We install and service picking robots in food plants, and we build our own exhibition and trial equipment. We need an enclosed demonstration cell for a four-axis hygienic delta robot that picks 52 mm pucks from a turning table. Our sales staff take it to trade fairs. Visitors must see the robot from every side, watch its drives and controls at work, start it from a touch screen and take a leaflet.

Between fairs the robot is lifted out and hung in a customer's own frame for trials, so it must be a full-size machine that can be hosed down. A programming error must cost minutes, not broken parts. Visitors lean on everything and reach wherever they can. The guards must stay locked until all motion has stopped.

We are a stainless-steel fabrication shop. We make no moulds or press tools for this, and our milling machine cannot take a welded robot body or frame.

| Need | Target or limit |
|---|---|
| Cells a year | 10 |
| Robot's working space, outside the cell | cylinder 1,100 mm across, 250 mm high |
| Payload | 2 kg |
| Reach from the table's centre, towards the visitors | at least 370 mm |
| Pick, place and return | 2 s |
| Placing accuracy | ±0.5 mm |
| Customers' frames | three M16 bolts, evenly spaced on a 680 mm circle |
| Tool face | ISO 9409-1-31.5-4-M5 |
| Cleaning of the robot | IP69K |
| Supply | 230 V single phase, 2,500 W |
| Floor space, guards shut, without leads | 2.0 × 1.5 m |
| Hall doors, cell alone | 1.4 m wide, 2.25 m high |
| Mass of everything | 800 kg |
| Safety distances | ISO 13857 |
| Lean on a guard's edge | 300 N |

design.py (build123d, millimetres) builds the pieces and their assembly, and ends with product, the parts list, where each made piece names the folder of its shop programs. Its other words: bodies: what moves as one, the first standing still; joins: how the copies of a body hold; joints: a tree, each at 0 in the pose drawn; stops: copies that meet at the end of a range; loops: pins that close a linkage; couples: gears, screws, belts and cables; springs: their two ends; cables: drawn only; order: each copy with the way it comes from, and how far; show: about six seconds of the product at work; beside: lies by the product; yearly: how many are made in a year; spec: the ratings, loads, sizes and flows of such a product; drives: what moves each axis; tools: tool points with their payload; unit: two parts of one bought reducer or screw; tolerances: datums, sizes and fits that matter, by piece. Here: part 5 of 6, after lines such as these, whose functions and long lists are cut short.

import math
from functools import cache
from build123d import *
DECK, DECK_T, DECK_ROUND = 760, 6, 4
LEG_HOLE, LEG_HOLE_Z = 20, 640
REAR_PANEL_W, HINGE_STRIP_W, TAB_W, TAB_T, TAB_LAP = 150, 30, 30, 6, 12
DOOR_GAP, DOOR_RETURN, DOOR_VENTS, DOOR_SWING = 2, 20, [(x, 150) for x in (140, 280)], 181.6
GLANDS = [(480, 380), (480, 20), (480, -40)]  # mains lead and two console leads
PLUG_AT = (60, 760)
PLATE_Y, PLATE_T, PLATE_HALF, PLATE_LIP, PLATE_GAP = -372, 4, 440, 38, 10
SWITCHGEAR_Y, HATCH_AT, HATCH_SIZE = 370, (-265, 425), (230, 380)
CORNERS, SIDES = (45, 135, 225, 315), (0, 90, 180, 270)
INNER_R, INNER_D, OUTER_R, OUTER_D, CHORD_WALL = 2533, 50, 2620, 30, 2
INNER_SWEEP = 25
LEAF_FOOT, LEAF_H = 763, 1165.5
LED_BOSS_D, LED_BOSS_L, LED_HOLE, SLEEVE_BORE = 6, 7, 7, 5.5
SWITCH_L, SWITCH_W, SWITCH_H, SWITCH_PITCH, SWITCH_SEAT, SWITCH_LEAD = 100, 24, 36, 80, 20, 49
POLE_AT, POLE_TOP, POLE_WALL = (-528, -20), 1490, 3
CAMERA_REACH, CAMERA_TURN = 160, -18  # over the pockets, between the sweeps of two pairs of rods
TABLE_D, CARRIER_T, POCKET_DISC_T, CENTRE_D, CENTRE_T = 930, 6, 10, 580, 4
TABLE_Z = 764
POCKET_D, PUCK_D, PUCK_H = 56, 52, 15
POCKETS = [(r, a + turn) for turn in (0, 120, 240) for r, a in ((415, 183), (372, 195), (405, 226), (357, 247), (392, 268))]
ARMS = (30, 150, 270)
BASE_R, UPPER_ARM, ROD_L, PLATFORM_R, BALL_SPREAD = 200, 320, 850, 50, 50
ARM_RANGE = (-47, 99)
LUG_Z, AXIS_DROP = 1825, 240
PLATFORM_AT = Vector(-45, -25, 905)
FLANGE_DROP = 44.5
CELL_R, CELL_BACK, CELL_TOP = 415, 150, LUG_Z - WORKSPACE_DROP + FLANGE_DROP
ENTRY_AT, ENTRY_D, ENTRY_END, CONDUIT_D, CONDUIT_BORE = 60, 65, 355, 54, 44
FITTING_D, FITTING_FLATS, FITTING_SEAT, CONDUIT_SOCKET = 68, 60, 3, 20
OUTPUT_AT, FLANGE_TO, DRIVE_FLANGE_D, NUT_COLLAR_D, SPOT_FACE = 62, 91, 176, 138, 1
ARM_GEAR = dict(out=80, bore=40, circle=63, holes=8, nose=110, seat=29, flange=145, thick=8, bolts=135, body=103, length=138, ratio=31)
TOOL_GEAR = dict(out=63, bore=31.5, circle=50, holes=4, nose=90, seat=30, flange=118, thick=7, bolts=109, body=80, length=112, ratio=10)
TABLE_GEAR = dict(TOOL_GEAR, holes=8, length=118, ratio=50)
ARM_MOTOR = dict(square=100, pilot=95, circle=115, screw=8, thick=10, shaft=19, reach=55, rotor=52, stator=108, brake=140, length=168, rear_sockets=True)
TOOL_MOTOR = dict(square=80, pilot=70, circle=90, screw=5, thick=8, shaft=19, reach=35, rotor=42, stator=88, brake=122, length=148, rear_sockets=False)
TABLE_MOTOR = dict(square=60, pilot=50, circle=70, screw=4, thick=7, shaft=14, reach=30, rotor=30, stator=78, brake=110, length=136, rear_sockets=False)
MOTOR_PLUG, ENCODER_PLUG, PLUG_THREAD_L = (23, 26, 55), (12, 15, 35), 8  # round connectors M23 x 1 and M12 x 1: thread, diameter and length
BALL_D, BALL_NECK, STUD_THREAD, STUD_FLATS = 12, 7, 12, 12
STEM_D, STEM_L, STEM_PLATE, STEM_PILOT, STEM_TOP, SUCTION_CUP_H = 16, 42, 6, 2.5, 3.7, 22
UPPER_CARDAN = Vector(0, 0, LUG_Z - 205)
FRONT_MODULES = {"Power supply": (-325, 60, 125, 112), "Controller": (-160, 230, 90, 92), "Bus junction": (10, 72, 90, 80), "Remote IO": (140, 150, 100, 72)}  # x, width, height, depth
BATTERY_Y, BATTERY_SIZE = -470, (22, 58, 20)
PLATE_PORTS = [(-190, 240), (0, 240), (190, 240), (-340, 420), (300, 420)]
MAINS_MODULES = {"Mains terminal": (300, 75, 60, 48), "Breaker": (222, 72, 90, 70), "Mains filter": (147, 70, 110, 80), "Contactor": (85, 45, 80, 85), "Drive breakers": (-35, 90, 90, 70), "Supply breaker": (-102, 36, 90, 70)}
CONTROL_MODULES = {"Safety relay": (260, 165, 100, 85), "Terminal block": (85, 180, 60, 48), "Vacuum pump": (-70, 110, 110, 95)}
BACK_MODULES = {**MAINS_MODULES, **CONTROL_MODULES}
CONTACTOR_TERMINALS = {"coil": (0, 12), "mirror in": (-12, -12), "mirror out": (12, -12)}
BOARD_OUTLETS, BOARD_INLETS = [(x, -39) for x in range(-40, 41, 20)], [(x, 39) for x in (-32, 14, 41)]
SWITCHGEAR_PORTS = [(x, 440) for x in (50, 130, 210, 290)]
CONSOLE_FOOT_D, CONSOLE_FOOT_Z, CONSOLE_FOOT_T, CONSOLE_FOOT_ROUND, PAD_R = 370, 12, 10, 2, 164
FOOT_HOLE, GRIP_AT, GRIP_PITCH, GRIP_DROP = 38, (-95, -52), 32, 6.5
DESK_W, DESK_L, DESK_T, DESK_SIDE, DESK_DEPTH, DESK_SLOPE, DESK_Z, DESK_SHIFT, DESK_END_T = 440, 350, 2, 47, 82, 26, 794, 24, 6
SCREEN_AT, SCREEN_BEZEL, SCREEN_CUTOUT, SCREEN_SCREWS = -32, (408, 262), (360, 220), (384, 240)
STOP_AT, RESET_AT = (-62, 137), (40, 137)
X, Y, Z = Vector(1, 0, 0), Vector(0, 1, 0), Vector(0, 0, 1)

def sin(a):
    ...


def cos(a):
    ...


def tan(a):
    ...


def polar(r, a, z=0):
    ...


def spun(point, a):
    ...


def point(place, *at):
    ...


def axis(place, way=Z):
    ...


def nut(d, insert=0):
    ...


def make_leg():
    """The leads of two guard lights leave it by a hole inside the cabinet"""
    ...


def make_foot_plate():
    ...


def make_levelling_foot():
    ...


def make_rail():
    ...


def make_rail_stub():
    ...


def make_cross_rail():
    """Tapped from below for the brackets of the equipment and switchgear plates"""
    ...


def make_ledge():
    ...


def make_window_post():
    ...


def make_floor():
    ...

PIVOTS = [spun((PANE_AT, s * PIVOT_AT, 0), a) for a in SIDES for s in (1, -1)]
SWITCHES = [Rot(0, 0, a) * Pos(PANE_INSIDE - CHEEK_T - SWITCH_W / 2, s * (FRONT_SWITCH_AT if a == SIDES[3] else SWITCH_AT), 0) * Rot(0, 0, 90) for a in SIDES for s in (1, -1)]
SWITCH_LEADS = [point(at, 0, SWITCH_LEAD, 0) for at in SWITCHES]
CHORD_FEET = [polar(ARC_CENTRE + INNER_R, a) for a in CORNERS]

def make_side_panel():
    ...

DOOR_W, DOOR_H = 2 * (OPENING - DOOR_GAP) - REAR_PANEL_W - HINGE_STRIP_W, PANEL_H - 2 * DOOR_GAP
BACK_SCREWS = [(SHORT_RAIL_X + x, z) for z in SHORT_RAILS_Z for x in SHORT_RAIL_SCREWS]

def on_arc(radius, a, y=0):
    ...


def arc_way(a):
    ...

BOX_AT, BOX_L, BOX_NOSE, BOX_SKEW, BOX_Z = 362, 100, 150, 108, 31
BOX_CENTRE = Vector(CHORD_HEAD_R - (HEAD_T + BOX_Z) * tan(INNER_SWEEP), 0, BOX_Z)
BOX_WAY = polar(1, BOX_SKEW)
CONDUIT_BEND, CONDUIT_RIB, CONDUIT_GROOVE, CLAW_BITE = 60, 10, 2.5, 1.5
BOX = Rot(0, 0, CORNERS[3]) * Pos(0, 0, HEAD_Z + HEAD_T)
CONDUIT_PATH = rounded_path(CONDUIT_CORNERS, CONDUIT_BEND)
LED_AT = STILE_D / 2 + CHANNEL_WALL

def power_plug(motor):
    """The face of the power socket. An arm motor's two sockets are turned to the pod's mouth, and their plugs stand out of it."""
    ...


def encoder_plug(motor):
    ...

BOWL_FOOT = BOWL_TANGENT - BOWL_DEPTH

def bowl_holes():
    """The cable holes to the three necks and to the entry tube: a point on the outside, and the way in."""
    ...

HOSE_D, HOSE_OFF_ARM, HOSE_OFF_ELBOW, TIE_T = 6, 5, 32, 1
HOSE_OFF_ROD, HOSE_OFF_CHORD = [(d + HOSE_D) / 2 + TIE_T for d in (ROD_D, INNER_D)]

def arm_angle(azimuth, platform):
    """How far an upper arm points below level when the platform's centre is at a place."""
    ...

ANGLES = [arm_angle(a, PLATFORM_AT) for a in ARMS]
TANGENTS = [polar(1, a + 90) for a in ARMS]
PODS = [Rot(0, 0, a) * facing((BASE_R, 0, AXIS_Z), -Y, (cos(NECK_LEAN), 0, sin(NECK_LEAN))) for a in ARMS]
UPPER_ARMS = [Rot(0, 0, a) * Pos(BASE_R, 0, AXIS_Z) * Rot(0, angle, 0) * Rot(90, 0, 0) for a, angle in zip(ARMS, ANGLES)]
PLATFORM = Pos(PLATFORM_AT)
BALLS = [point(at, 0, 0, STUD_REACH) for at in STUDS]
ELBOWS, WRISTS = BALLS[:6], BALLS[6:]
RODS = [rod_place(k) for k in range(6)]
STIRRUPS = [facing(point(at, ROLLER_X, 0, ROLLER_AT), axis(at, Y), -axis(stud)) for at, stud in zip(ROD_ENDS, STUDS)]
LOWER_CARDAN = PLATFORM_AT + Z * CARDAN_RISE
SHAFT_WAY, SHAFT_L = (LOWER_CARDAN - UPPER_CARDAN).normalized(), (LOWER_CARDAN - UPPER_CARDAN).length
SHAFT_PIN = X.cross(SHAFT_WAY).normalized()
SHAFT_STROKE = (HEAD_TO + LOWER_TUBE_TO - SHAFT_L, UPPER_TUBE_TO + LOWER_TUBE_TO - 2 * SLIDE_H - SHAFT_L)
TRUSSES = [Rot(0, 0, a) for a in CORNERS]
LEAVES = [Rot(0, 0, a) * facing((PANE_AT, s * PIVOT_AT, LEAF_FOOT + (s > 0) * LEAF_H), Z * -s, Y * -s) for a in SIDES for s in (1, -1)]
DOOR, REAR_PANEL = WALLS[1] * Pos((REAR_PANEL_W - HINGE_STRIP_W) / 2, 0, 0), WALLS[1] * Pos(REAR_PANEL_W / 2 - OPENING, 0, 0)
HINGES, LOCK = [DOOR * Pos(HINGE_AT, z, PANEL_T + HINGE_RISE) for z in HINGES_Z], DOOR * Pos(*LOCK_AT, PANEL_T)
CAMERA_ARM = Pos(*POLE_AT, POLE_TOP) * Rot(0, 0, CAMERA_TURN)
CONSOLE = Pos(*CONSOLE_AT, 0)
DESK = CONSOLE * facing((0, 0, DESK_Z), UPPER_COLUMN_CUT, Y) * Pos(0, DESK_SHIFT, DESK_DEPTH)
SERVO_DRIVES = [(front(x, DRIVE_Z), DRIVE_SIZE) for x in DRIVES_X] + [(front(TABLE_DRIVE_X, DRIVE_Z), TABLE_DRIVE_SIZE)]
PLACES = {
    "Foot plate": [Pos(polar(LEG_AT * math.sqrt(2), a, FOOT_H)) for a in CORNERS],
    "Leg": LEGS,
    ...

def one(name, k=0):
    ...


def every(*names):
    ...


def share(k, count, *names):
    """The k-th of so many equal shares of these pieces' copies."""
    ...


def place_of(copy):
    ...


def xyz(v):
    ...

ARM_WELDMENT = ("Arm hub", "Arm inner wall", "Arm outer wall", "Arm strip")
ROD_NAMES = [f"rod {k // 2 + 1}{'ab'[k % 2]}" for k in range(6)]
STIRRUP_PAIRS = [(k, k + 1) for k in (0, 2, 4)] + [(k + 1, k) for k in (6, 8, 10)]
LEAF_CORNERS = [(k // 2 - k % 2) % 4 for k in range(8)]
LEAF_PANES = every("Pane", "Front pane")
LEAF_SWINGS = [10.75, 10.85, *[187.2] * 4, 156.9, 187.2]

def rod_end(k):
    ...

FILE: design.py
BODIES = {
    "frame": [],
    **{f"arm {k + 1}": share(k, 3, *ARM_WELDMENT, "Arm dowel", "Arm screw", "Hub cap", "Hub O-ring", "Arm gearbox output") + share(k, 6, "Crosshead", "Ball stud") + every("Hose clip") * (k == 0) for k in range(3)},
    **{f"rotor {k + 1}": share(k, 3, "Arm motor rotor", "Arm gearbox input") + [one("Clamp screw", k)] for k in range(3)},
    **{name: [one("Rod", k), *rod_end(k), *rod_end(k + 6)] + every("Hose tie") * (k == 1) for k, name in enumerate(ROD_NAMES)},
    # A spring keeps its length as the rods swing, so it moves as one link with its two stirrups
    **{f"spring link {k + 1}": share(k, 6, "Stirrup", "Rod spring") for k in range(6)},
    "platform": every("Platform hub", "Platform strut left", "Platform strut right", "Spindle bearing outer ring", "Bearing circlip", "Feed seal", "Hose fitting") + share(1, 2, "Crosshead", "Ball stud"),
    "tool": every("Tool flange", "Spindle bearing inner ring", "Bearing spacer", "Suction stem", "Stem O-ring", "Stem screw", "Suction cup") + share(3, 4, "Cardan yoke", "Cardan pin"),
    "drive shaft": every("Drive shaft", "Drive shaft screw", "Limiter input", "Limiter output", "Limiter screw", "Tool gearbox output") + share(0, 4, "Cardan yoke", "Cardan pin"),
    "tool rotor": every("Tool motor rotor", "Tool gearbox input") + ["Clamp screw-4"],
    "upper cross": ["Cardan cross-1"],
    "upper shaft": every("Shaft stub", "Shaft head", "Head pin", "Upper tube", "Lower slide") + share(1, 4, "Cardan yoke", "Cardan pin") + every("Slide screw")[1:] + every("Slide nut")[1:],
    "lower shaft": every("Lower tube", "Upper slide") + share(2, 4, "Cardan yoke", "Cardan pin") + share(0, 3, "Slide screw", "Slide nut"),
    "lower cross": ["Cardan cross-2"],
    "table": every("Table carrier", "Table hub", "Table hub screw", "Pocket disc", "Centre disc", "Disc screw", "Puck", "Table gearbox output"),
    "table rotor": every("Table motor rotor", "Table gearbox input") + ["Clamp screw-5"],
    **{f"guard {k + 1}": share(k, 8, "Stile", "Pane channel", "Pivot bush", "LED strip", "Pane screw", "Pane gasket", "Guard magnet", "Magnet washer", "Magnet screw") + [LEAF_PANES[k]] for k in range(8)},
    "door": every("Service door", "Hinge door leaf", "Hinge nut", "Door lock", "Lock nut") + share(0, 2, "Hinge screw") + share(2, 4, "Earth stud", "Earth lug", "Earth nut"),
    "door cam": every("Lock insert", "Lock cam", "Door screw"),
}


def joined(how, first, *others):
    return [[first, other, how] for other in others]


def in_turn(how, name, *others):
    """Each copy of a piece is joined to the copies of the other pieces that go with it."""
    count = len(PLACES[name])
    return [[one(name, k), other, how] for k in range(count) for other in share(k, count, *others)]


PLATE_GROMMETS, SWITCHGEAR_GROMMETS = every("Port grommet")[:len(PLATE_PORTS)], every("Port grommet")[len(PLATE_PORTS):]

# All welds are TIG welds, dressed and passivated. The ball studs and the screws of links, gearboxes and motors go in with medium thread lock; the pod nuts and caps with anti-seize paste.
JOINS = [
    *in_turn("weld", "Leg", "Foot plate"),
    *[[one("Rail", k), one("Leg", (k + d) % 4), "weld"] for k in range(7) for d in (-1, 0)],
    *[j for k in range(2) for j in joined("weld", one("Rail stub", k), one("Leg", 3 - k), one("Window post", k), one("Cross rail", k), one("Front panel", k))],
    *joined("weld", "Rail-4", *every("Window post", "Window stop", "Front panel")), *joined("weld", "Rail-6", *every("Cross rail")),
    *[[ledge, rail, "weld"] for ledge in every("Ledge") for rail in every("Cross rail")],
    *joined("weld", "Floor-1", *every("Rail")[:4]), *joined("weld", "Side panel-1", "Leg-1", "Leg-4"), *joined("weld", "Side panel-2", "Leg-2", "Leg-3"),
    *joined("weld", "Rear panel-1", "Leg-1", "Rail-2", "Rail-6", "Door tab-1"), *joined("weld", "Hinge strip-1", "Leg-2"), *joined("weld", "Window sill-1", "Rail-4", *every("Front panel")),
    *joined("weld", "Deck-1", *every("Rail")[4:], *every("Rail stub", "Table seat", "Inner chord", "Outer chord left", "Outer chord right", "Camera pole")),
    *in_turn("weld", "Inner chord", "Chord head", "Zigzag left", "Zigzag right"),
    *[j for side in ("left", "right") for j in in_turn("weld", f"Outer chord {side}", f"Zigzag {side}", f"Knee brace {side}", "Rung")],
    *joined("weld", "Head plate-1", *every("Chord head", "Ring brace left", "Ring brace right")),
    *joined("weld", "Top ring-1", *every("Outer chord left", "Outer chord right", "Knee brace left", "Knee brace right", "Ring brace left", "Ring brace right")),
    *in_turn("weld", "Upper stay", "Lower stay", "Stay plate"),
    *[[one(stay, k), one("Rung", 4 * k + rung), "weld"] for k in range(4) for stay, rung in (("Upper stay", 3), ("Lower stay", 2))],
    *in_turn("weld", "Camera pole", "Camera arm"), *in_turn("weld", "Stile", "Pane channel"), *in_turn("press", "Stile", "Pivot bush"),
    *in_turn("glue", "Pane channel", "LED strip"), *[j for k in range(8) for j in joined("glue", LEAF_PANES[k], *share(k, 8, "Pane gasket"))],
    *joined("weld", "Deck-1", *every("Pivot sleeve")), *[[one("Post cap", corner), one("Pivot pin", k), "weld"] for k, corner in enumerate(LEAF_CORNERS)],
    *joined("snap", "DIN rail-1", *every(*FRONT_MODULES)), *joined("snap", "Short DIN rail-1", *every(*MAINS_MODULES)), *joined("snap", "Short DIN rail-2", *every(*CONTROL_MODULES)),
    *joined("press", "Equipment plate-1", "Earth stud-1", *PLATE_GROMMETS), *joined("press", "Switchgear plate-1", "Earth stud-4", *every("Standoff"), *SWITCHGEAR_GROMMETS),
    *joined("press", "Floor-1", *every("Floor nut"), "Earth stud-2"), *joined("press", "Service door-1", "Earth stud-3"), *joined("glue", "Floor-1", *every("Encoder battery")),
    *joined("snap", "Conduit-1", "Conduit fitting-1", "Conduit box-1"), *in_turn("clamp", "Conduit", "Conduit clip"),
    *in_turn("press", "Leg", "Leg grommet"), *in_turn("press", "Bowl", "Neck grommet"), *in_turn("press", "Console foot", "Foot grommet"), *in_turn("press", "Desk belly", "Belly grommet"),
    *joined("glue", "Arm outer wall-1", *every("Hose clip")), *joined("tie", "Rod-2", *every("Hose tie")), *joined("tie", "Inner chord-1", "Chord tie-1"),
    *joined("press", "Deck-1", *every("Deck grommet", "Chord grommet"), "Pole grommet-1"), *joined("press", "Camera arm-1", "Pole grommet-2"),
    *joined("rests", "Table carrier-1", *every("Puck")),
    *joined("weld", "Bowl-1", *every("Lug", "Entry tube", "Centre boss", "Face plate", "Neck")),
    *in_turn("weld", "Face plate", "Pod tube", "Neck"), *in_turn("weld", "Pod tube", "Neck", "Pod mouth"), *in_turn("weld", "Cap ring", "Pod cap"),
    *in_turn("glue", "Cover", "Cover seal"), *in_turn("press", "Drive flange", "Clocking pin", "Arm lip seal"), *in_turn("press", "Centre boss", "Shaft lip seal"),
    *[j for name in ("Arm", "Tool", "Table") for j in in_turn("clamp", f"{name} gearbox input", f"{name} motor rotor")],
    *in_turn("weld", "Arm hub", *ARM_WELDMENT[1:]), *in_turn("weld", "Arm inner wall", "Arm strip"), *in_turn("weld", "Arm outer wall", "Arm strip"),
    *[j for k in range(3) for j in joined("weld", one("Crosshead", k), *share(k, 3, *ARM_WELDMENT[1:]))],
    *in_turn("press", "Arm hub", "Hub O-ring", "Arm dowel"),
    *[[one("Rod", k % 6), one("Cup holder", k), "weld"] for k in range(12)], *in_turn("press", "Cup holder", "Cup"),
    *[[other, strut, "weld"] for k in range(3) for strut in share(k, 3, "Platform strut left", "Platform strut right") for other in ("Platform hub-1", one("Crosshead", k + 3))],
    *in_turn("press", "Tool flange", "Spindle bearing inner ring"), *in_turn("press", "Platform hub", "Spindle bearing outer ring", "Feed seal"),
    *in_turn("press", "Cardan yoke", "Cardan pin"), *in_turn("press", "Upper slide", "Lower tube"), *in_turn("weld", "Shaft head", "Shaft stub"),
    *in_turn("glue", "Shaft head", "Upper tube"), *in_turn("press", "Shaft head", "Head pin"),
    *in_turn("glue", "Console foot", "Console pad"), *in_turn("weld", "Lower column", "Column base", "Column collar"), *in_turn("weld", "Desk saddle", "Upper column", "Desk belly"),
    *in_turn("weld", "Desk hood", "Desk end"), *in_turn("glue", "Desk hood", "Stop collar"),
    *in_turn("press", "Stand face", "Pocket nut"), *in_turn("glue", "Stand face", "Poster"), *in_turn("rests", "Leaflets", "Leaflet pocket", "Stand face"),
]


def hinge(name, on, moves, at, way, **more):
    return {"name": name, "type": "hinge", "on": on, "moves": moves, "at": xyz(at), "axis": xyz(way), **more}


def ball(name, on, moves, k, most):
    """A cup turns freely about its stud and swings 50 degrees to either side; one range holds all that the workspace asks"""
    return {"name": name, "type": "ball", "on": on, "moves": moves, "at": xyz(BALLS[k]), "axis": xyz(axis(RODS[k % 6])), "range": [-most, most]}


def bend_range(drawn):
    """A cardan joint bends 45 degrees either way from straight."""
    return [round(end - drawn, 2) for end in (-45, 45)]


SHAFT_TILT, SHAFT_LEAN = math.degrees(math.atan2(SHAFT_WAY.Y, -SHAFT_WAY.Z)), math.degrees(math.asin(-SHAFT_WAY.X))

# The three arms never stand at one end of their range together: in this cell the controller keeps the platform within CELL_R, CELL_BACK and CELL_TOP, and the tool above the table.
JOINTS = [
    *[hinge(f"arm {k + 1}", "frame", f"arm {k + 1}", PODS[k].position, TANGENTS[k], range=[round(end - ANGLES[k], 2) for end in ARM_RANGE]) for k in range(3)],
    hinge("tool rotation", "frame", "drive shaft", UPPER_CARDAN, Z, range=[-180, 180]),
    hinge("table", "frame", "table", Z * TABLE_Z, Z),
    *[hinge(f"rotor {k + 1}", "frame", f"rotor {k + 1}", point(PODS[k], 0, 0, OUTPUT_AT + ARM_GEAR["length"]), TANGENTS[k]) for k in range(3)],
    hinge("tool rotor", "frame", "tool rotor", Z * LUG_Z, Z),
    hinge("table rotor", "frame", "table rotor", Z * (TABLE_Z - TABLE_GEAR["length"]), Z),
    *[ball(f"elbow {name[4:]}", f"arm {k // 2 + 1}", name, k, 100) for k, name in enumerate(ROD_NAMES)],
    ball("wrist 1a", ROD_NAMES[0], "platform", 6, 50),
    *[hinge(f"stirrup {k + 1}", ROD_NAMES[i % 6], f"spring link {k + 1}", STIRRUPS[i].position, axis(STIRRUPS[i]), range=[-45, 45]) for k, (i, _) in enumerate(STIRRUP_PAIRS)],
    hinge("spindle", "platform", "tool", PLATFORM_AT, Z),
    hinge("upper cardan a", "drive shaft", "upper cross", UPPER_CARDAN, X, range=bend_range(SHAFT_TILT)),
    hinge("upper cardan b", "upper cross", "upper shaft", UPPER_CARDAN, SHAFT_PIN, range=bend_range(SHAFT_LEAN)),
    {"name": "telescope", "type": "slide", "on": "upper shaft", "moves": "lower shaft", "at": xyz(LOWER_CARDAN), "axis": xyz(SHAFT_WAY), "range": [round(end, 2) for end in SHAFT_STROKE]},
    hinge("lower cardan", "lower shaft", "lower cross", LOWER_CARDAN, SHAFT_PIN, range=bend_range(-SHAFT_LEAN)),
    hinge("service door", "frame", "door", HINGES[0].position, Z, range=[0, DOOR_SWING], after={"door lock": 90}, holds_by="hand"),
    hinge("door lock", "door", "door cam", LOCK.position, Y, range=[0, 90], holds_by=["Door lock-1", "Lock insert-1"]),
    # A hand opens a guard leaf once its switch has unlocked it; shut, its magnet's cheek lies on the switch and its tongue in the latch.
    *[hinge(f"guard {k + 1}", "frame", f"guard {k + 1}", PIVOTS[k] + Z * LEAF_FOOT, -axis(at), range=[0, LEAF_SWINGS[k]], holds_by="hand") for k, at in enumerate(LEAVES)],
]
LOOPS = [{"type": "ball", "between": [ROD_NAMES[k], "platform"], "at": xyz(WRISTS[k]), "axis": xyz(axis(RODS[k]))} for k in range(1, 6)]
LOOPS += [{"between": [f"spring link {k + 1}", ROD_NAMES[i % 6]], "at": xyz(STIRRUPS[i].position), "axis": xyz(axis(STIRRUPS[i]))} for k, (_, i) in enumerate(STIRRUP_PAIRS)]
LOOPS += [{"between": ["lower cross", "tool"], "at": xyz(LOWER_CARDAN + X * trunnion), "axis": xyz(X)} for trunnion in (-10, 10)]

# Joint, rotor, name of the drive, copy, ratio, motor torque (rated, peak) and speed at the joint; the gearboxes pass on 94%.
# The telescopic shaft carries the tool drive's rated 22 N m; the limiter keeps the peak from it, by letting go at 25 N m.
DRIVE_TRAINS = [*[(f"arm {k + 1}", f"rotor {k + 1}", "Arm", k, ARM_GEAR["ratio"], (3.18, 9.55), 580) for k in range(3)],
                ("tool rotation", "tool rotor", "Tool", 0, TOOL_GEAR["ratio"], (2.4, 7.1), 1800), ("table", "table rotor", "Table", 0, TABLE_GEAR["ratio"], (1.3, 3.8), 120)]


# ---------------------------------------------------------------- order of assembly
def put(copies, way=Z, travel=150):
    return {"put": [copies] if isinstance(copies, str) else list(copies), "from": xyz(Vector(way).normalized()), "travel": travel}


def led(copies, *path):
    return {"put": [copies] if isinstance(copies, str) else list(copies), "path": [xyz(move) for move in path]}


def each(copies, way=Z, travel=150):
    """Each copy comes along a direction of its own frame; those that come alike go in together."""
    ways = {}
    for copy in copies:
        ways.setdefault(tuple(round(c, 3) + 0.0 for c in axis(place_of(copy), way)), []).append(copy)
    return [put(alike, axis(place_of(alike[0]), way), travel) for alike in ways.values()]


def screwed(copies, travel=25):
    return each(copies, Z, travel)


def group(name, *steps):
    return {"group": name, "steps": list(steps)}


def drive_steps(name, k, count, index):
    """The gearbox goes on its seat, and the motor on the gearbox; index counts all five drives."""
    way = axis(PLACES[f"{name} gearbox"][k])
    return [put(share(k, count, f"{name} gearbox", f"{name} gearbox output", f"{name} gearbox input"), way, 60), *screwed(share(index, 5, "Gearbox screw")),
            put(share(k, count, *[f"{name} motor {part}" for part in ("stator", "rotor", "brake", "encoder")]), way, 70), *screwed(share(k, count, f"{name} motor screw"), 30), *screwed([one("Clamp screw", index)], 60)]


def cabinet_steps():
    rails = every("Rail")
    return [put(every("Foot plate")), put(every("Leg")), put(rails[0:4:2], Z, 700), put(rails[1:4:2], Z, 700), 
            group("floor", put("Floor-1"), put(every("Floor nut") + ["Earth stud-2"], -Z)), put("@floor", Z, 700), put(every("Window post"), -Y), put("Window stop-1"), put(rails[4::2]), put(rails[5:6] + every("Rail stub")),
            put(every("Cross rail")), put(every("Ledge")), *each(every("Side panel", "Front panel", "Hinge strip")), put("Window sill-1", -Y),
            group("rear panel", put("Rear panel-1"), put("Door tab-1", -Y)), put("@rear panel", Y), group("deck", put("Deck-1"), put("Table seat-1", -Z), put(every("Pivot sleeve"))), put("@deck")]


def truss_steps():
    steps = [put(every("Inner chord"), Z, 1300), put(every("Chord head")), put("Head plate-1"), put(every("Ring brace left", "Ring brace right")), put("Top ring-1")]
    for k, a in enumerate(CORNERS):
        out = polar(1, a)
        steps += [put(share(k, 4, "Zigzag left", "Zigzag right"), out, 300), put(share(k, 4, "Outer chord left", "Outer chord right"), out, 300), put(share(k, 4, "Rung"), out, 300)]
        steps += [put(one(f"Knee brace {side}", k), polar(1, a + s * 45), 200) for side, s in (("left", 1), ("right", -1))]
        steps += [put(one("Lower stay", k), out), put(one("Upper stay", k), out, 400), put(one("Stay plate", k))]
    return steps + [put("Camera pole-1", -X), put("Camera arm-1", -X)]


def electrics_steps():
    """The equipment plate, the table's drive and the switchgear go in through the door's opening; each plate slides up to its two brackets."""
    table_drive = [led(step["put"], Vector(step["from"]) * (210 if step["from"][2] else 150), Y * 900) for step in drive_steps("Table", 0, 1, 4)[:-1]] + [led("Clamp screw-5", Y * -60, X * 100, Z * -150, Y * 900)]
    handed = lambda names, *first: [led(copy, *(first or [axis(place_of(copy)) * 30]), Y * 150, X * math.copysign(160, -place_of(copy).position.X), Y * 1000) for copy in names]
    fastened = lambda k, *first: handed(share(k, 4, "Bracket washer", "Bracket screw"), *first)
    stood = lambda name, k, last: [*handed(share(k, 2, "Plate bracket")), *fastened(2 * k, Z * -65), led(name, Y * last, X * (HINGE_STRIP_W - REAR_PANEL_W - TAB_LAP) / 2, Y * 1200),
                                   *handed(share(k, 2, "Plate screw")), *fastened(2 * k + 1)]
    front_screws, back_screws = every("Equipment screw")[:-len(BACK_SCREWS)], every("Equipment screw")[-len(BACK_SCREWS):]
    return [put(every("Foot nut"), -Z), put(every("Levelling foot"), -Z), *[led(copy, axis(place_of(copy)) * 30, X * math.copysign(250, -place_of(copy).position.X), Y * 1300) for copy in every("Leg grommet")],
            group("equipment", put("Equipment plate-1"), put("Earth stud-1", -Y), put(every("Arm servo drive", "Tool servo drive", "Table servo drive", "Wiring duct", "Side duct", "DIN rail"), -Y), put(["Earth lug-1", *PLATE_GROMMETS], Y),
                  *screwed(every("Servo drive screw") + front_screws + ["Earth nut-1"], 70), *each(every(*FRONT_MODULES))),
            *stood("@equipment", 0, 140), *handed(["Earth lug-2", "Earth nut-2", *every("Cable gland")[::-1]]), led(every("Encoder battery"), Z * 30, Y * -300),
            put(every("Gland nut"), -Z, 30), *table_drive,
            put(every("Deck grommet"), Z, 20), *[led(copy, Z * -120, X * -200, Y * 1200) for copy in every("Chord grommet")], led("Pole grommet-1", Z * -120, X * 100, Y * 900), put("Pole grommet-2", Z, 20),
            led("Fan-1", Y * -30, X * -300, Y * 300), *screwed(every("Fan screw")), put(every("Isolator", "Brake release button"), Y), led(every("Isolator screw") + ["Contact block-3"], Y * -70, X * -300, Y * 300),
            group("switchgear", put("Switchgear plate-1"), put(every("Standoff") + ["Earth stud-4"], -Y), put(["Earth lug-4", *every("Short DIN rail"), *SWITCHGEAR_GROMMETS], Y),
                  *screwed(back_screws + ["Earth nut-4"]), *each(every(*BACK_MODULES)), put("Brake board-1", Y), *screwed(every("Board screw"))),
            *stood("@switchgear", 1, 20)]


def pod_steps(k):
    """Once the unit is in, a cord draws the motor's two leads down the neck and along the motor to the pod's open mouth; there they are plugged in, and loop under the cap.
    A drive unit slides out once cap, arm and nut are off and its leads are drawn back; a truss stands behind the first, for which the robot is lowered on a hoist."""
    out, mine = axis(PODS[k]), lambda *names: share(k, 3, *names)
    return [group(f"drive unit {k + 1}", put(mine("Drive flange")), put(mine("Clocking pin", "Arm lip seal"), -out, 60), *drive_steps("Arm", k, 3, k), put(mine("Nose O-ring"), -out, 40)),
            put(f"@drive unit {k + 1}", out, 400), led(mine("Pod ring"), out * -25, Z * -250), led(mine("Pod nut"), out * -25, Z * -250), *screwed(mine("Nut screw")), put(mine("Motor plug", "Encoder plug"), out, 80),
            group(f"pod cap {k + 1}", put(mine("Cap ring")), put(mine("Pod cap"), out), put(mine("Cap O-ring"), -out, 40)), put(f"@pod cap {k + 1}", out, 80)]


def robot_steps():
    """The open body is hoisted by its pillars and bolted up. Its cables are plugged inside the bowl; only then do bracket and cover come down through the head plate."""
    weld = [put("Bowl-1"), put("Centre boss-1", Z, 250), put("Entry tube-1", polar(1, ENTRY_AT)), *each(every("Lug"), X)]
    for k in range(3):
        out = axis(PODS[k])
        weld += [group(f"compartment {k + 1}", put(one("Face plate", k)), put(one("Pod tube", k), out), put(one("Neck", k), axis(PODS[k], Y)), put(one("Pod mouth", k), out)), put(f"@compartment {k + 1}", -Z, 300)]
    fourth = [group("fourth gearbox", put(every("Tool gearbox", "Tool gearbox output", "Tool gearbox input")), put(every("Limiter input", "Limiter output"), -Z), *screwed(every("Limiter screw"), 40),
                    put("Drive shaft-1", -Z), *screwed(every("Drive shaft screw"))),
              put("@fourth gearbox", Z, 250), *drive_steps("Tool", 0, 1, 3)[1:-1], led("Clamp screw-4", Y * 90, Z * 250), put("Shaft lip seal-1", -Z, 200)]
    cover = [put("Cover bracket-1"), *screwed(every("Pillar screw")), group("cover", put("Cover-1"), put("Cover seal-1", -Z)), put("@cover", Z, 300), put("Cover washer-1"), *screwed(every("Cover bolt"), 60)]
    return [group("robot", *weld, *each(every("Neck grommet"), Z, 30), *[step for k in range(3) for step in pod_steps(k)], *fourth, put(every("Cover pillar"), Z, 250), put(every("Hanger spacer"))),
            led("@robot", Z * -300, (0, -88, -390), X * 1500), *[led(copy, Z * -85, way * 500) for k, way in enumerate((X, Y, -Y)) for copy in share(k, 3, "Hanger washer", "Hanger bolt")],
            led("Conduit fitting-1", polar(16, ENTRY_AT), (-50, 50, -30), Y * 400), put(every("Conduit clip")), *screwed(every("Clip screw"), 70), {"put": every("Conduit"), "in_place": "threaded"},
            led("Conduit box-1", axis(BOX, -BOX_WAY) * (CONDUIT_SOCKET + 4), polar(130, CORNERS[3] + BOX_SKEW + 90, 5), Z * 300), *screwed(every("Box screw")), *cover]


def arm_steps(k):
    mine, out = lambda *names: share(k, 3, *names), -axis(PODS[k])
    top, bottom = mine("Arm strip")
    away = Z * -400, (X, -X, -Y)[k] * 900
    return [group(f"upper arm {k + 1}", put(mine("Arm hub")), put(mine("Arm inner wall"), axis(UPPER_ARMS[k], X)), put(mine("Arm outer wall"), out), put(one("Crosshead", k), axis(UPPER_ARMS[k], X)), put(top), put(bottom, -Z),
                  *screwed(share(k, 6, "Ball stud")), put(mine("Arm dowel"), -out), *each(every("Hose clip") * (k == 0))),
            led(f"@upper arm {k + 1}", out * 36, *away), led(mine("Arm screw"), out * 85, *away), 
            group(f"hub cap {k + 1}", put(mine("Hub cap")), put(mine("Hub O-ring"), -out, 20)), led(f"@hub cap {k + 1}", out * 15, *away)]


def shaft_steps():
    down, yokes, pins = SHAFT_WAY, every("Cardan yoke"), every("Cardan pin")
    bolted = lambda ks: [*screwed([one("Slide screw", k) for k in ks], 40), *screwed([one("Slide nut", k) for k in ks])]
    return [group("telescope", put("Shaft head-1"), put("Shaft stub-1", -down), put(every("Upper tube"), down), *screwed(every("Head pin"), 30),
                  group("lower shaft", put("Lower tube-1"), put("Upper slide-1", -down), *bolted([0])), put("@lower shaft", down, 600), put("Lower slide-1", down, 200), *bolted([1, 2]),
                  put(yokes[:2] + ["Cardan cross-1"], -down), put(yokes[2:] + ["Cardan cross-2"], down), *screwed(pins[1:3], 30)),
            led("@telescope", Z * -20, Y * -700), *screwed(pins[:1], 30),
            group("platform", put("Platform hub-1"), *[step for k, a in enumerate(ARMS) for step in (put(share(k, 3, "Platform strut left", "Platform strut right"), polar(1, a)), put(one("Crosshead", k + 3), polar(1, a)))],
                  *[led(copy, axis(place_of(copy)) * (STUD_THREAD + 1), Z * 60) for copy in every("Ball stud")[6:]],
                  *[put(share(k, 2, "Spindle bearing outer ring", "Spindle bearing inner ring"), -Z, 50) for k in range(2)], put("Bearing circlip-1", -Z, 30), *[put(seal, -Z, 30) for seal in every("Feed seal")],
                  put("Tool flange-1", -Z, 60), put("Bearing spacer-1"), put("Stem O-ring-1", -Z), put("Suction stem-1", -Z), *screwed(every("Stem screw")), put("Suction cup-1", -Z), *screwed(every("Hose fitting"))),
            led("@platform", Z * -20, Y * -700), *screwed(pins[3:], 30)]


def rod_steps(k):
    way, aside = axis(RODS[k]), axis(RODS[k], X) * 6
    ends = lambda name: share(k, 12, name) + share(k + 6, 12, name)
    return [group(ROD_NAMES[k], put(one("Rod", k)), put(one("Cup holder", k), -way), put(one("Cup holder", k + 6), way), put(ends("Cup"), -aside), put(ends("Stirrup"), -aside), *screwed(ends("Roller")), *screwed(ends("Roller screw"))),
            led(f"@{ROD_NAMES[k]}", aside, polar(60, ARMS[k // 2], -40), *([X * 700], [(0, 35 * (k % 2 == 1), -10), X * -700], [Y * -700])[k // 2])]


def table_steps():
    """The two large discs pass between the trusses on the slant."""
    lowered = lambda copy: led(copy, Z * 14, Y * -1200)
    slanted = lambda copy: {**led(copy, (-75, 0, 20), Y * -1200), "turn": {"at": xyz(place_of(copy).position + X * TABLE_D / 2), "axis": xyz(Y), "angle": 35}}
    return [slanted("Table carrier-1"), lowered("Table hub-1"), *screwed(every("Table hub screw")), slanted("Pocket disc-1"), lowered("Centre disc-1"), *screwed(every("Disc screw")), put(every("Puck"), Z, 30)]


def guard_steps():
    """A leaf is hung ajar, with its light's lead fed down the pivot; the leads of the front legs are hooked out through the window's opening, so the window goes in after them."""
    steps = [put(every("Guard switch"), Z, 40), *screwed(every("Switch screw"), 45), led("Camera-1", Z * -20, Y * -30, X * -400), *screwed(every("Camera screw"))]
    for k, at in enumerate(LEAVES):
        mine, along, inside = lambda *names: share(k, 8, *names), axis(at, X), axis(at, Y)
        steps += [group(f"leaf {k + 1}", put(mine("Stile")), put(mine("Pane channel"), along), put(mine("LED strip"), along), *each(mine("Pivot bush"), -Z),
                        group(f"pane {k + 1}", put(LEAF_PANES[k]), put(mine("Pane gasket", "Guard magnet"), inside), *screwed(mine("Magnet washer")), *screwed(mine("Magnet screw"), 30)),
                        put(f"@pane {k + 1}", along), *screwed(mine("Pane screw"))),
                  {**led(f"@leaf {k + 1}", Z * 1300), "turn": {"at": xyz(PIVOTS[k]), "axis": xyz(-axis(at)), "angle": 10}}]
    steps += [put("Window-1", -Y, 300), *screwed(every("Window washer")), *screwed(every("Window screw"))]
    for corner in range(4):
        pins = [one("Pivot pin", k) for k in range(8) if LEAF_CORNERS[k] == corner]
        steps += [group(f"cap {corner + 1}", put(one("Post cap", corner)), put(pins)), put(f"@cap {corner + 1}")]
    return steps + [put(every("Cap washer")), *screwed(every("Cap screw")),
                    group("door", put("Service door-1"), put("Earth stud-3", Y), put("Earth lug-3", -Y), *screwed(["Earth nut-3"]), put(every("Door lock", "Lock insert"), Y), *screwed(every("Lock nut")),
                          put("Lock cam-1", -Y), *screwed(every("Door screw")), put(every("Hinge frame leaf", "Hinge door leaf"), Y), *screwed(share(0, 2, "Hinge screw")), *screwed(every("Hinge nut"))),
                    {**led("@door", X * -25, Y * 150), "turn": {"at": xyz(point(DOOR, -DOOR_W / 2, 0, 0)), "axis": xyz(-Z), "angle": 3}}, *screwed(share(1, 2, "Hinge screw")), put("Mains plug-1")]


def console_steps():
    out = axis(DESK)
    return [group("console", group("column", put("Column base-1"), put("Lower column-1"), put("Column collar-1")), put("@column"), put("Console foot-1", -Z), *screwed(every("Column screw")), put(every("Console pad", "Foot grommet", "Cord grip"), -Z), *screwed(every("Grip screw")),
                  group("belly", put("Upper column-1"), put("Desk saddle-1", out), put("Desk belly-1", out), put("Belly grommet-1", out)), put("@belly", Z, 200), *screwed(every("Collar screw")),
                  group("hood", put("Desk hood-1"), put(every("Desk end"), -out), put(every("Touch panel", "Stop collar"), out), *screwed(every("Panel screw")), put(every("Stop button", "Reset button"), out), put(every("Contact block")[:2], -out)),
                  put("@hood", out), *screwed(every("Belly screw"))), put("@console", X, 500)]


def stand_steps():
    return [group("stand", put(every("Stand rib")), put("Stand foot-1", Y, 350), put("Stand back-1", Y, 400), group("face", put("Stand face-1"), put(every("Pocket nut"), Y), put(every("Leaflet pocket", "Poster"), -Y), *screwed(every("Pocket screw"))),
                  put("@face", -Y), *screwed(every("Stand screw", "Stand foot screw")), put("Leaflets-1", (0, -0.1, 1), 300)), put("@stand", X, 500)]


ORDER = [*cabinet_steps(), *truss_steps(), *electrics_steps(), *robot_steps(), *table_steps(), *shaft_steps(), *[step for k in range(3) for step in arm_steps(k)],
         *[step for k in (0, 1, 3, 2, 4, 5) for step in rod_steps(k)], *[put(one("Rod spring", k), polar(1, ARMS[k % 3], -0.6), 40) for k in range(6)],
         {"put": every("Hose tie", "Chord tie"), "in_place": "tied"}, *guard_steps(), *console_steps(), *stand_steps()]


# ---------------------------------------------------------------- show
def glide(start, end, seconds, steps=1):
    """A straight move between two stations of platform, tool angle and table angle."""
    moves = []
    for k in range(1, steps + 1):
        at, turn, table = (a + (b - a) * (k / steps) for a, b in zip(start, end))
        arms = {f"arm {i + 1}": round(arm_angle(a, at) - ANGLES[i], 2) for i, a in enumerate(ARMS)}
        moves.append({"move": {**arms, "tool rotation": turn, "table": table}, "seconds": seconds / steps, "steady": steps > 1})
    return moves


PICK_Z, CARRY_Z = TABLE_Z + CARRIER_T + PUCK_H + FLANGE_DROP + STEM_L + SUCTION_CUP_H - 1, CELL_TOP - 15
HOME = (PLATFORM_AT, 0, 0)
OVER_PICK, PICK = [(polar(POCKETS[4][0], POCKETS[4][1] + 20, z), 0, 20) for z in (CARRY_Z, PICK_Z)]
OVER_DROP, DROP = [(polar(POCKETS[1][0], POCKETS[1][1] + 180, z), 180, 180) for z in (CARRY_Z, PICK_Z)]
ASIDE = (Vector(-0.7 * CELL_R, 0.7 * CELL_BACK, CARRY_Z), -90, 270)
SHOW = [{"light": True, "seconds": 0.4}, *glide(HOME, OVER_PICK, 0.8, 2), *glide(OVER_PICK, PICK, 0.4), *glide(PICK, OVER_PICK, 0.4), *glide(OVER_PICK, OVER_DROP, 1.2, 3), *glide(OVER_DROP, DROP, 0.4), *glide(DROP, OVER_DROP, 0.4),
        *glide(OVER_DROP, ASIDE, 1.2, 3), *glide(ASIDE, (PLATFORM_AT, 0, 360), 1, 2)]


# ---------------------------------------------------------------- cables
def stations(corners, radius):
    """Points and headings along straights and bends of one radius."""
    corners = [Vector(corner) for corner in corners]
    marks = [(corners[0], corners[1] - corners[0])]
    for k in range(1, len(corners) - 1):
        a, b = corners[k] - corners[k - 1], corners[k + 1] - corners[k]
        trim = min(max(radius * tan(a.get_angle(b) / 2), 8), (0.49 if k > 1 else 0.95) * a.length, (0.49 if k < len(corners) - 2 else 0.95) * b.length)
        marks += [(corners[k] - a.normalized() * trim, a), (corners[k] + b.normalized() * trim, b)]
    return [["frame", xyz(at), xyz(way.normalized())] for at, way in [*marks, (corners[-1], corners[-1] - corners[-2])]]


def cable(d, colour, *corners, radius=None):
    return {"d": d, "finish": f"{colour} rubber", "through": stations(corners, radius or 4.5 * d)}


def beside(corners, offset):
    """A chain of corners that keeps its distance from another."""
    shifted = [corners[0] + offset]
    for before, corner, after in zip(corners, corners[1:], corners[2:]):
        a = (corner - before).normalized()
        mitre = (a + (after - corner).normalized()).normalized()
        shifted.append(corner + offset - a * (offset.dot(mitre) / a.dot(mitre)))
        offset = offset - mitre * 2 * offset.dot(mitre)
    return shifted + [corners[-1] + offset]


def terminal(name, column, row, k=0, lift=0):
    """A module's terminal in its upper (1) or lower (-1) row, and the corner in front of it."""
    _, w, h, deep = {**FRONT_MODULES, **BACK_MODULES}[name]
    at = PLACES[name][k] * Pos(15 * (column - (w // 15 - 1) / 2), row * 0.39 * h, 0)
    return [point(at, 0, 0, deep - 13.5), point(at, 0, 0, 145 + lift)]


def contactor_terminal(k, name, lift=0):
    """A terminal in a contactor's face, and the corner in front of it."""
    return [point(PLACES["Contactor"][k], *CONTACTOR_TERMINALS[name], z) for z in (MAINS_MODULES["Contactor"][3] - 4, 145 + lift)]


def socket(k, name):
    """A plug on a drive's face, and the corner in front of it; motor and encoder leads leave downward."""
    at, (w, _, deep) = SERVO_DRIVES[k]
    left, right = 13 - w / 2, w / 2 - 15
    x, y, z = {"in": (right, 36, 8), "out": (right, 18, 8), "control": (right, -18, 14), "mains": (left, 18, 18), "brake": (left, -42, 18), "motor": (left, -66, 9), "encoder": (right, -71, 7)}[name]
    if name in ("motor", "encoder"):
        return [point(at, x, y, deep + z), point(at, x, -172 + 18 * k + 9 * (name == "encoder"), deep + z)]
    return [point(at, x, y, deep + z), point(at, x, y, deep + z + (34 if name in ("in", "out") else 28))]


def port(k, lane, out=70):
    """Through one of the equipment plate's holes, from the back to the front."""
    x, z = PLATE_PORTS[k]
    at = Vector(x + 18 * cos(40 * lane), PLATE_Y, z + 18 * sin(40 * lane))
    return [at + Y * 145, at - Y * out]


def inward(start, k, lane):
    """From a terminal of the switchgear through one of its plate's holes, into the cabinet."""
    spot = Vector(SWITCHGEAR_PORTS[k]) + polar(5.5 * math.sqrt(lane + 0.5), 137.5 * lane)
    return [*start, Vector(spot.X, start[-1].Y, spot.Y), Vector(spot.X, SWITCHGEAR_Y - 80, spot.Y)]


def to_face(k, name):
    """From under a drive up to a plug on its face."""
    plug, corner = socket(k, name)
    return [Vector(corner.X, corner.Y + 70, 296), Vector(corner.X, corner.Y, 296), corner, plug]


def up_chord(k):
    return [CHORD_FEET[k] + Z * 640, *[spun(on_arc(INNER_R, a), CORNERS[k]) for a in (1, 5, 10, 15, 20, INNER_SWEEP)]]


TRUNK = [polar(225, ENTRY_AT, LUG_Z), *[CONDUIT_PATH @ (k / 24) for k in range(1, 24)], point(BOX, BOX_CENTRE + arc_way(INNER_SWEEP) * 6 - BOX_WAY * 8), *up_chord(3)[::-1]]
BOWL_WAYS = [[(165, 10), (150, 45)], [(165, 98), (150, 72)], [(170, 255), (185, 305), (185, 355), (140, 40)], []]
POD_LANES = {"motor": (58, 54), "encoder": (-62, 42)}

def motor_cable(k, name):
    """From one of the robot's motors through neck, bowl, entry tube, conduit and chord to its drive."""
    power = name == "motor"
    motor, at = (ARM_MOTOR, PLACES["Arm motor stator"][k]) if k < 3 else (TOOL_MOTOR, PLACES["Tool motor stator"][0])
    plug = at * (power_plug if power else encoder_plug)(motor)
    lane = polar(5.8 if power else 11.2, (45 if power else 0) + 90 * (k + 1))
    trunk = beside(TRUNK, polar(lane.X, ENTRY_AT + 90, lane.Y))
    if k < 3:
        hole, way = bowl_holes()[k]
        hole = hole + Z * (LUG_Z + BOWL_FOOT) + axis(PODS[k], X) * (-5 if power else 10)
        end = (PODS[k].inverse() * plug).position + Z * ((MOTOR_PLUG if power else ENCODER_PLUG)[2] - PLUG_THREAD_L)
        aside, loop = Vector(POD_LANES[name]), math.dist(POD_LANES[name], (end.X, end.Y)) / 2 + 1
        pod = [point(PODS[k], at) for at in (end, end + Z * loop, aside + Z * (end.Z + loop), aside + Z * 135)]
        inside = [*pod, hole - way * 30, hole + way * 75, *[polar(r + 9 * power, a, LUG_Z - 22 + 6 * k) for r, a in BOWL_WAYS[k]]]
    else:
        inside = [plug.position, point(plug, 0, 0, 70), polar(135, ENTRY_AT + 8 * power, plug.position.Z - 70), trunk[0] - polar(60, ENTRY_AT)]
    socket_at, low = socket(k, name)
    riser = [Vector(500 - 18 * k - 9 * (not power), low.Y, low.Z), trunk[-1] - Z * 190]
    return cable(8 if power else 6, "black", *inside, *trunk[:-1], *riser[::-1], low, socket_at, radius=CONDUIT_BEND)


def table_cable(name, lane):
    plug = PLACES["Table motor stator"][0] * (power_plug if name == "motor" else encoder_plug)(TABLE_MOTOR)
    top, (socket_at, low) = point(plug, 0, 0, 30), socket(4, name)
    return cable(7 if name == "motor" else 6, "black", plug.position, top, top - Y * 90, Vector(top.X, top.Y - 90, 330), *port(2, lane), low - Z * 25, socket_at)


def under_deck(hole, z):
    """Down through the deck, and round the ends of both plates to the cabinet's middle."""
    side = math.copysign(512, hole.X)
    return [Vector(hole.X, hole.Y, z)] + [Vector(side, hole.Y - math.copysign(12, hole.Y), z)] * (abs(hole.X) < PLATE_HALF) + [Vector(side, 200, z)]


def light_lead(k):
    """From the middle of an LED strip down the stile's axis and through the pivot; it hangs in a slack loop in the leg, and leaves it through the grommet."""
    outlet = PLACES["Leg grommet"][LEAF_CORNERS[k]]
    hole, way, loop = outlet.position + X * (4 * (k % 2) - 2), axis(outlet), 50 + 10 * (k % 2)
    lead = cable(3, "black", *[point(PLACES["LED strip"][k], -x, 0, 0) for x in (LED_BOSS_L, LED_AT)], PIVOTS[k] + Z * (LEG_HOLE_Z - loop), hole - way * 43 - Z * loop, hole - way * 43, hole + way * 35,
                 *under_deck(hole + way * 35, 630 - 4 * k)[-1:], *inward(terminal("Terminal block", k, 1, lift=3 * k - 40), 1, k)[::-1])
    for station in lead["through"][:3]:
        station[0] = f"guard {k + 1}"
    return lead


def board_plug(at):
    """A terminal at the brake board's edge, and the corners that lead away from it."""
    edge = math.copysign(1, at[1])
    return [point(PLACES["Brake board"][0], at[0], at[1] + edge * out, z) for out, z in ((4, 6), (34, 6), (34, 110))]


def earth_bar(k):
    return terminal("Mains terminal", 4 - k, -1, lift=-20)


def earth_lead(k, *corners):
    """From the earth bar to the lug on one stud."""
    return cable(CORE_D, EARTH_GREEN, *corners, *[point(PLACES["Earth lug"][k], x, 0, z) for x, z in ((70, 120), (50, 3), (22, 3))])


def cores(a, b, lift=0):
    """Line and neutral of 4 mm2 between two modules, each given by name, first column, row and copy."""
    return [cable(CORE_D, colour, *terminal(a[0], a[1] + n, *a[2:], lift=lift + 8 * n), *terminal(b[0], b[1] + n, *b[2:], lift=lift + 8 * n)[::-1]) for n, colour in enumerate(("brown", "blue"))]


def camera_lead(side):
    """From the camera along its arm and down the pole."""
    return [point(CAMERA_ARM, *at) for at in ((CAMERA_REACH - 23, 2 * side, -25), (CAMERA_REACH - 55, 2 * side, -25), (CAMERA_REACH - 75, 55 + side, -25), (60, 55 + side, 60), (0, side, 60), (0, side, 520 - POLE_TOP))]


def battery_lead(k):
    """From a battery to its drive's encoder plug."""
    case, plug = PLACES["Encoder battery"][k].position + Vector(0, -BATTERY_SIZE[1] / 2, 10), socket(k, "encoder")[0] + Vector(0, -7, 8)
    return cable(2.5, "black", case, (case.X, -590, case.Z), (plug.X, -590, plug.Z), plug)


def console_lead(gland, side):
    """Through a gland, over the floor and up the console's column."""
    return [Vector(*GLANDS[gland], 400), Vector(*GLANDS[gland], 4), *[point(CONSOLE, x, y + side, z) for x, y, z in ((-300, -70, 4), (-190, GRIP_AT[1], CONSOLE_FOOT_Z - GRIP_DROP), (-52, GRIP_AT[1], CONSOLE_FOOT_Z - GRIP_DROP), (0, 0, 3.5))]]


def carried(body, place, *marks):
    return [[body, xyz(point(place, *at)), xyz(axis(place, Vector(way)).normalized())] for at, way in marks]


CORE_D, EARTH_GREEN = 4.2, "#9bb02c"
# The hose loops past elbow and wrist on the axes of their ball studs, so its length does not depend on how the rod stands.
HOSE = cable(HOSE_D, "black", *inward(terminal("Vacuum pump", 0, 1, lift=50), 1, 12), Vector(CHORD_FEET[0].X, 290, 500), CHORD_FEET[0] + Z * 560, *up_chord(0)[1:],
             *[point(TRUSSES[0], *at) for at in ((386, 0, 1892), (392, 0, 1930), (400, -56, 1930), (410, -56, 1880), (395, -20, 1800))])
HOSE["through"] += carried("frame", PLACES["Chord tie"][0], (X * HOSE_OFF_CHORD, Z), ((HOSE_OFF_CHORD + 20, 0, 55), (0.8, 0, 1)))
HOSE["through"] += [*carried("arm 1", UPPER_ARMS[0], ((110, 62, -34), (-1, -0.2, 0)), ((30, 28, -24), (0, -1, 0))), *[station for at in PLACES["Hose clip"] for station in carried("arm 1", at, (Z * HOSE_OFF_ARM, X))],
                    *carried("arm 1", UPPER_ARMS[0], ((UPPER_ARM, 0, -BALL_SPREAD - HOSE_OFF_ELBOW), (0, -1, -0.2))), *[station for at in PLACES["Hose tie"] for station in carried("rod 1b", at, (X * HOSE_OFF_ROD, Z))],
                    *carried("platform", PLATFORM, (Y * 2 * PLATFORM_R, (-0.2, -0.6, -1))), *carried("platform", PLACES["Hose fitting"][0], ((0, 0, 17), -Z), ((0, 0, 6), -Z))]
# The door's earth lead hangs in a loop along the hinges.
DOOR_LEAD = cable(CORE_D, EARTH_GREEN, *inward(earth_bar(2), 3, 10), (-490, 290, 600), (-490, 570, 600), (-490, 570, 550))
DOOR_LEAD["through"] += carried("door", PLACES["Earth lug"][2], ((140, -50, 40), -X), ((50, 0, 3), -X), ((22, 0, 3), -X))
ISOLATOR, FAN, RELEASE = PLACES["Isolator"][0].position, PLACES["Fan"][0].position - Y * 19, PLACES["Contact block"][2].position
MAINS_LOOP = [(PLUG_AT[0] + 150, PLUG_AT[1], 32), (PLUG_AT[0] + 200, PLUG_AT[1], 32), (380, 720, 6), (430, 330, 6), (520, 228, 6), (630, 215, 6), (625, 335, 6), (*GLANDS[0], 6)]

# 230 V, 25 A in 4 mm2: plug, mains terminal, isolator, breaker with residual current trip, filter, two contactors in series, and a 10 A breaker for each drive's lead of 3 x 1.5 mm2.
# The supply hangs on the filter, behind a 6 A breaker. The mains lead's earth core lands on the mains terminal's earth bar, which has leads to studs on both plates, the welded frame
# and the door, and to the earth terminals of the branch leads; each motor is earthed through its power cable, and the console carries 24 V only.
# 24 V, 20 A from the supply, 12 A used: controller 0.8 A, switch 0.2, I/O 0.3, safety relay and contactors 0.8, guard locks 1, drives' logic 1.2, brakes 3.2, pump 1.2, panel 1.2, camera 0.2, lights 1.7, fan 0.2.
# The supply feeds only the terminal block, in 2.5 mm2. Each branch has its fuse there: controller, switch and I/O 2 A, and pump 2 A, in 0.5 mm2; brakes 5 A, and brake release 4 A, in 0.75 mm2;
# safety relay with locks, drives' logic and panel 6.3 A in 1 mm2; camera, fan and each light 0.5 A, in 0.25 mm2 or more.
# Arm motors 1 to 3 (5.7 A, 17 A peak), tool motor (4 A, 12 A) and table motor (2.4 A, 7 A): each has its drive, a power cable of 4 x 1.5 and 2 x 0.5 mm2 and an encoder cable.
# Each drive's release signal runs in its control lead and pulls a relay of the brake board, whose lead joins the brake cores at the motor plug.
# The board's 24 V passes the third poles of both contactors, in series. While the brake release button is held, it feeds the three arms' brakes past them (2.4 A).
# The stop button and each of the eight guard switches have a pair of the safety relay's inputs, and the reset button one. On a stop the relay has the controller brake the axes;
# 0.3 s later it takes the drives' torque off and drops both contactors. Their mirror contacts, in series, close a feedback loop to the relay: a welded contactor leaves it open and bars the reset.
# The guards unlock only when that loop is closed and all five drives report standstill, each on an input of its own.
# EtherCAT (yellow) runs from the controller through the I/O station and the drives; Ethernet (green) to camera and touch panel. The I/O station switches the pump.
CABLES = [
    cable(12, "white", *MAINS_LOOP, (*GLANDS[0], 300), (GLANDS[0][0], 545, 430), *terminal("Mains terminal", 0, -1, lift=26)[::-1]),
    *[cable(10, "grey", ISOLATOR + Vector(-23, y, 0), *terminal(name, 0, 1, lift=102 + y)[::-1]) for name, y in (("Mains terminal", -50), ("Breaker", -30))],
    *cores(("Breaker", 2, -1), ("Mains filter", 0, -1)), *cores(("Mains filter", 2, 1), ("Contactor", 0, 1)), *cores(("Contactor", 0, -1), ("Contactor", 0, -1, 1)),
    *cores(("Contactor", 0, 1, 1), ("Drive breakers", 0, 1)), *cores(("Mains filter", 0, 1), ("Supply breaker", 0, 1), 20),
    *[cable(d, "grey", *terminal(*a, lift=lift), *terminal(*b, lift=lift)[::-1]) for d, a, b, lift in (
        (6, ("Safety relay", 9, -1), ("Terminal block", 1, -1), 0), (5, ("Terminal block", 4, -1), ("Contactor", 2, 1), 76), (5, ("Contactor", 2, -1), ("Contactor", 2, -1, 1), 16),
        (4, ("Terminal block", 11, -1), ("Vacuum pump", 1, -1), 0), (4, ("Controller", 14, 1), ("Bus junction", 0, 1), 0), (4, ("Bus junction", 3, 1), ("Remote IO", 0, 1), 0))],
    *[cable(3, "grey", *terminal("Safety relay", column, row, lift=lift), *contactor_terminal(k, name, lift)[::-1]) for column, row, k, name, lift in (
        (8, 1, 0, "coil", 84), (9, 1, 1, "coil", 88), (10, 1, 0, "mirror in", 92), (10, -1, 1, "mirror out", 96))],
    cable(3, "grey", *contactor_terminal(0, "mirror out", -30), *contactor_terminal(1, "mirror in", -30)[::-1]),
    earth_lead(0, *inward(earth_bar(0), 3, 8)), earth_lead(1, *inward(earth_bar(1), 3, 9)), DOOR_LEAD, earth_lead(3, *earth_bar(3)),
    cable(CORE_D, EARTH_GREEN, *terminal("Mains terminal", 4, 1, lift=40), *terminal("Drive breakers", 5, 1, lift=40)[::-1]),
    *[battery_lead(k) for k in range(5)],
    cable(7, "grey", *inward(terminal("Supply breaker", 0, -1, lift=60), 0, 5), *port(3, 0, 150), *terminal("Power supply", 0, -1)[::-1]),
    cable(9, "grey", *inward(terminal("Terminal block", 10, 1), 1, 10), *port(3, 2, 150), *terminal("Power supply", 3, -1)[::-1]),
    cable(4, "grey", *inward(terminal("Terminal block", 9, 1, lift=14), 1, 9), *port(3, 7, 165), (-325, PLATE_Y - 165, 500), *terminal("Controller", 0, -1, lift=20)[::-1]),
    *[cable(8, "black", *inward(terminal("Drive breakers", 4 - k, -1, lift=50 - 10 * k), 0, k), *port((k + 1) // 2, 2 + k % 2), *to_face(k, "mains")) for k in range(5)],
    *[cable(5, "black", *inward(terminal("Safety relay", 7 - k, -1, lift=10 + 6 * k), 2, k), *port((k + 1) // 2, k % 2), *to_face(k, "control")) for k in range(5)],
    *[cable(4, "black", *inward(board_plug(BOARD_OUTLETS[4 - k]), 0, 6 + k), *port((k + 1) // 2, 4 + k % 2), *to_face(k, "brake")) for k in range(5)],
    cable(5, "grey", *board_plug(BOARD_INLETS[0]), *terminal("Contactor", 2, -1, 1, -26)[::-1]), cable(5, "grey", *board_plug(BOARD_INLETS[1]), *terminal("Safety relay", 8, -1)[::-1]),
    cable(5, "grey", *terminal("Terminal block", 11, 1, lift=62), RELEASE + Vector(-120, -28, -20), RELEASE + Vector(-15, -28, 0)),
    cable(5, "grey", RELEASE + Vector(-15, -19, 0), RELEASE + Vector(-480, -19, 0), *board_plug(BOARD_INLETS[2])[::-1]),
    cable(5, "grey", *inward(terminal("Safety relay", 2, -1, lift=40), 2, 5), *port(4, 6, 110), (290, -530, 490), *terminal("Remote IO", 7, -1, lift=20)[::-1]),
    *[motor_cable(k, name) for k in range(4) for name in ("motor", "encoder")], table_cable("motor", 6), table_cable("encoder", 7),
    *[cable(5, "yellow", *socket(k, "in"), (socket(k, "in")[1] + socket(k + 1, "out")[1]) / 2 - Z * 22, *socket(k + 1, "out")[::-1]) for k in range(4)],
    cable(5, "yellow", *terminal("Remote IO", 8, -1, lift=50), *socket(4, "in")[::-1]), cable(5, "yellow", *terminal("Controller", 13, -1, lift=25), (20, -555, 505), *terminal("Remote IO", 0, -1, lift=25)[::-1]),
    cable(5, "green", *terminal("Controller", 14, -1), (-20, -525, 520), *terminal("Bus junction", 1, -1)[::-1]),
    cable(6, "green", *camera_lead(-3), *port(3, 4, 150), (-330, -535, 505), *terminal("Bus junction", 0, -1, lift=15)[::-1]),
    cable(4, "black", *camera_lead(3), *inward(terminal("Terminal block", 8, 1, lift=-16), 1, 8)[::-1]),
    cable(6, "green", *terminal("Bus junction", 3, -1), (270, -520, 500), *port(4, 0, 110)[::-1], *console_lead(1, 4), point(CONSOLE, 0, 4, DESK_Z + (DESK_DEPTH - 42) / cos(DESK_SLOPE))),
    cable(7, "grey", *inward(terminal("Safety relay", 1, -1, lift=48), 2, 6), *console_lead(2, -4), point(CONSOLE, 0, -4, DESK_Z + 22), *[point(DESK, STOP_AT[0], STOP_AT[1] + y, z) for y, z in ((-75, -60), (-42, -25), (-15, -25))]),
    cable(5, "grey", point(DESK, STOP_AT[0] + 15, STOP_AT[1], -25), point(DESK, RESET_AT[0] - 15, RESET_AT[1], -25)),
    cable(5, "grey", point(DESK, RESET_AT[0], RESET_AT[1] - 15, -25), point(DESK, RESET_AT[0], SCREEN_AT + SCREEN_CUTOUT[1] / 2, -25)),
    *[cable(4, "grey", point(at, 0, SWITCH_W / 2, DECK + 14), hole + Z * (DECK + 14), *under_deck(hole, 650 - 2 * k), *inward(terminal("Safety relay", k, 1, lift=4 * k - 30), 3, k)[::-1]) for k, (at, hole) in enumerate(zip(SWITCHES, SWITCH_LEADS))],
    *[light_lead(k) for k in range(8)],
    cable(4, "black", FAN - X * 60, FAN + Vector(-120, 0, -30), *terminal("Terminal block", 2, -1, lift=70)[::-1]),
    cable(4, "black", *terminal("Remote IO", 9, -1), (310, -520, 500), *port(4, 3, 110)[::-1], *inward(terminal("Vacuum pump", 1, 1, lift=40), 1, 11)[::-1]),
    HOSE,
]


def copies(piece, name):
    return [place * piece for place in PLACES[name]]


if __name__ == "__main__":
    assembly = Compound(children=[
        *copies(make_foot_plate(), "Foot plate"),  # Foot plate
        *copies(make_leg(), "Leg"),  # Leg
        *copies(make_levelling_foot(), "Levelling foot"),  # Levelling foot
        *copies(nut(16), "Foot nut"),  # Foot nut
        *copies(make_rail(), "Rail"),  # Rail
        *copies(make_rail_stub(), "Rail stub"),  # Rail stub
        *copies(make_cross_rail(), "Cross rail"),  # Cross rail
        *copies(make_ledge(), "Ledge"),  # Ledge
        *copies(make_window_post(), "Window post"),  # Window post
        *copies(make_floor(), "Floor"),  # Floor
        *copies(make_side_panel(), "Side panel"),  # Side panel
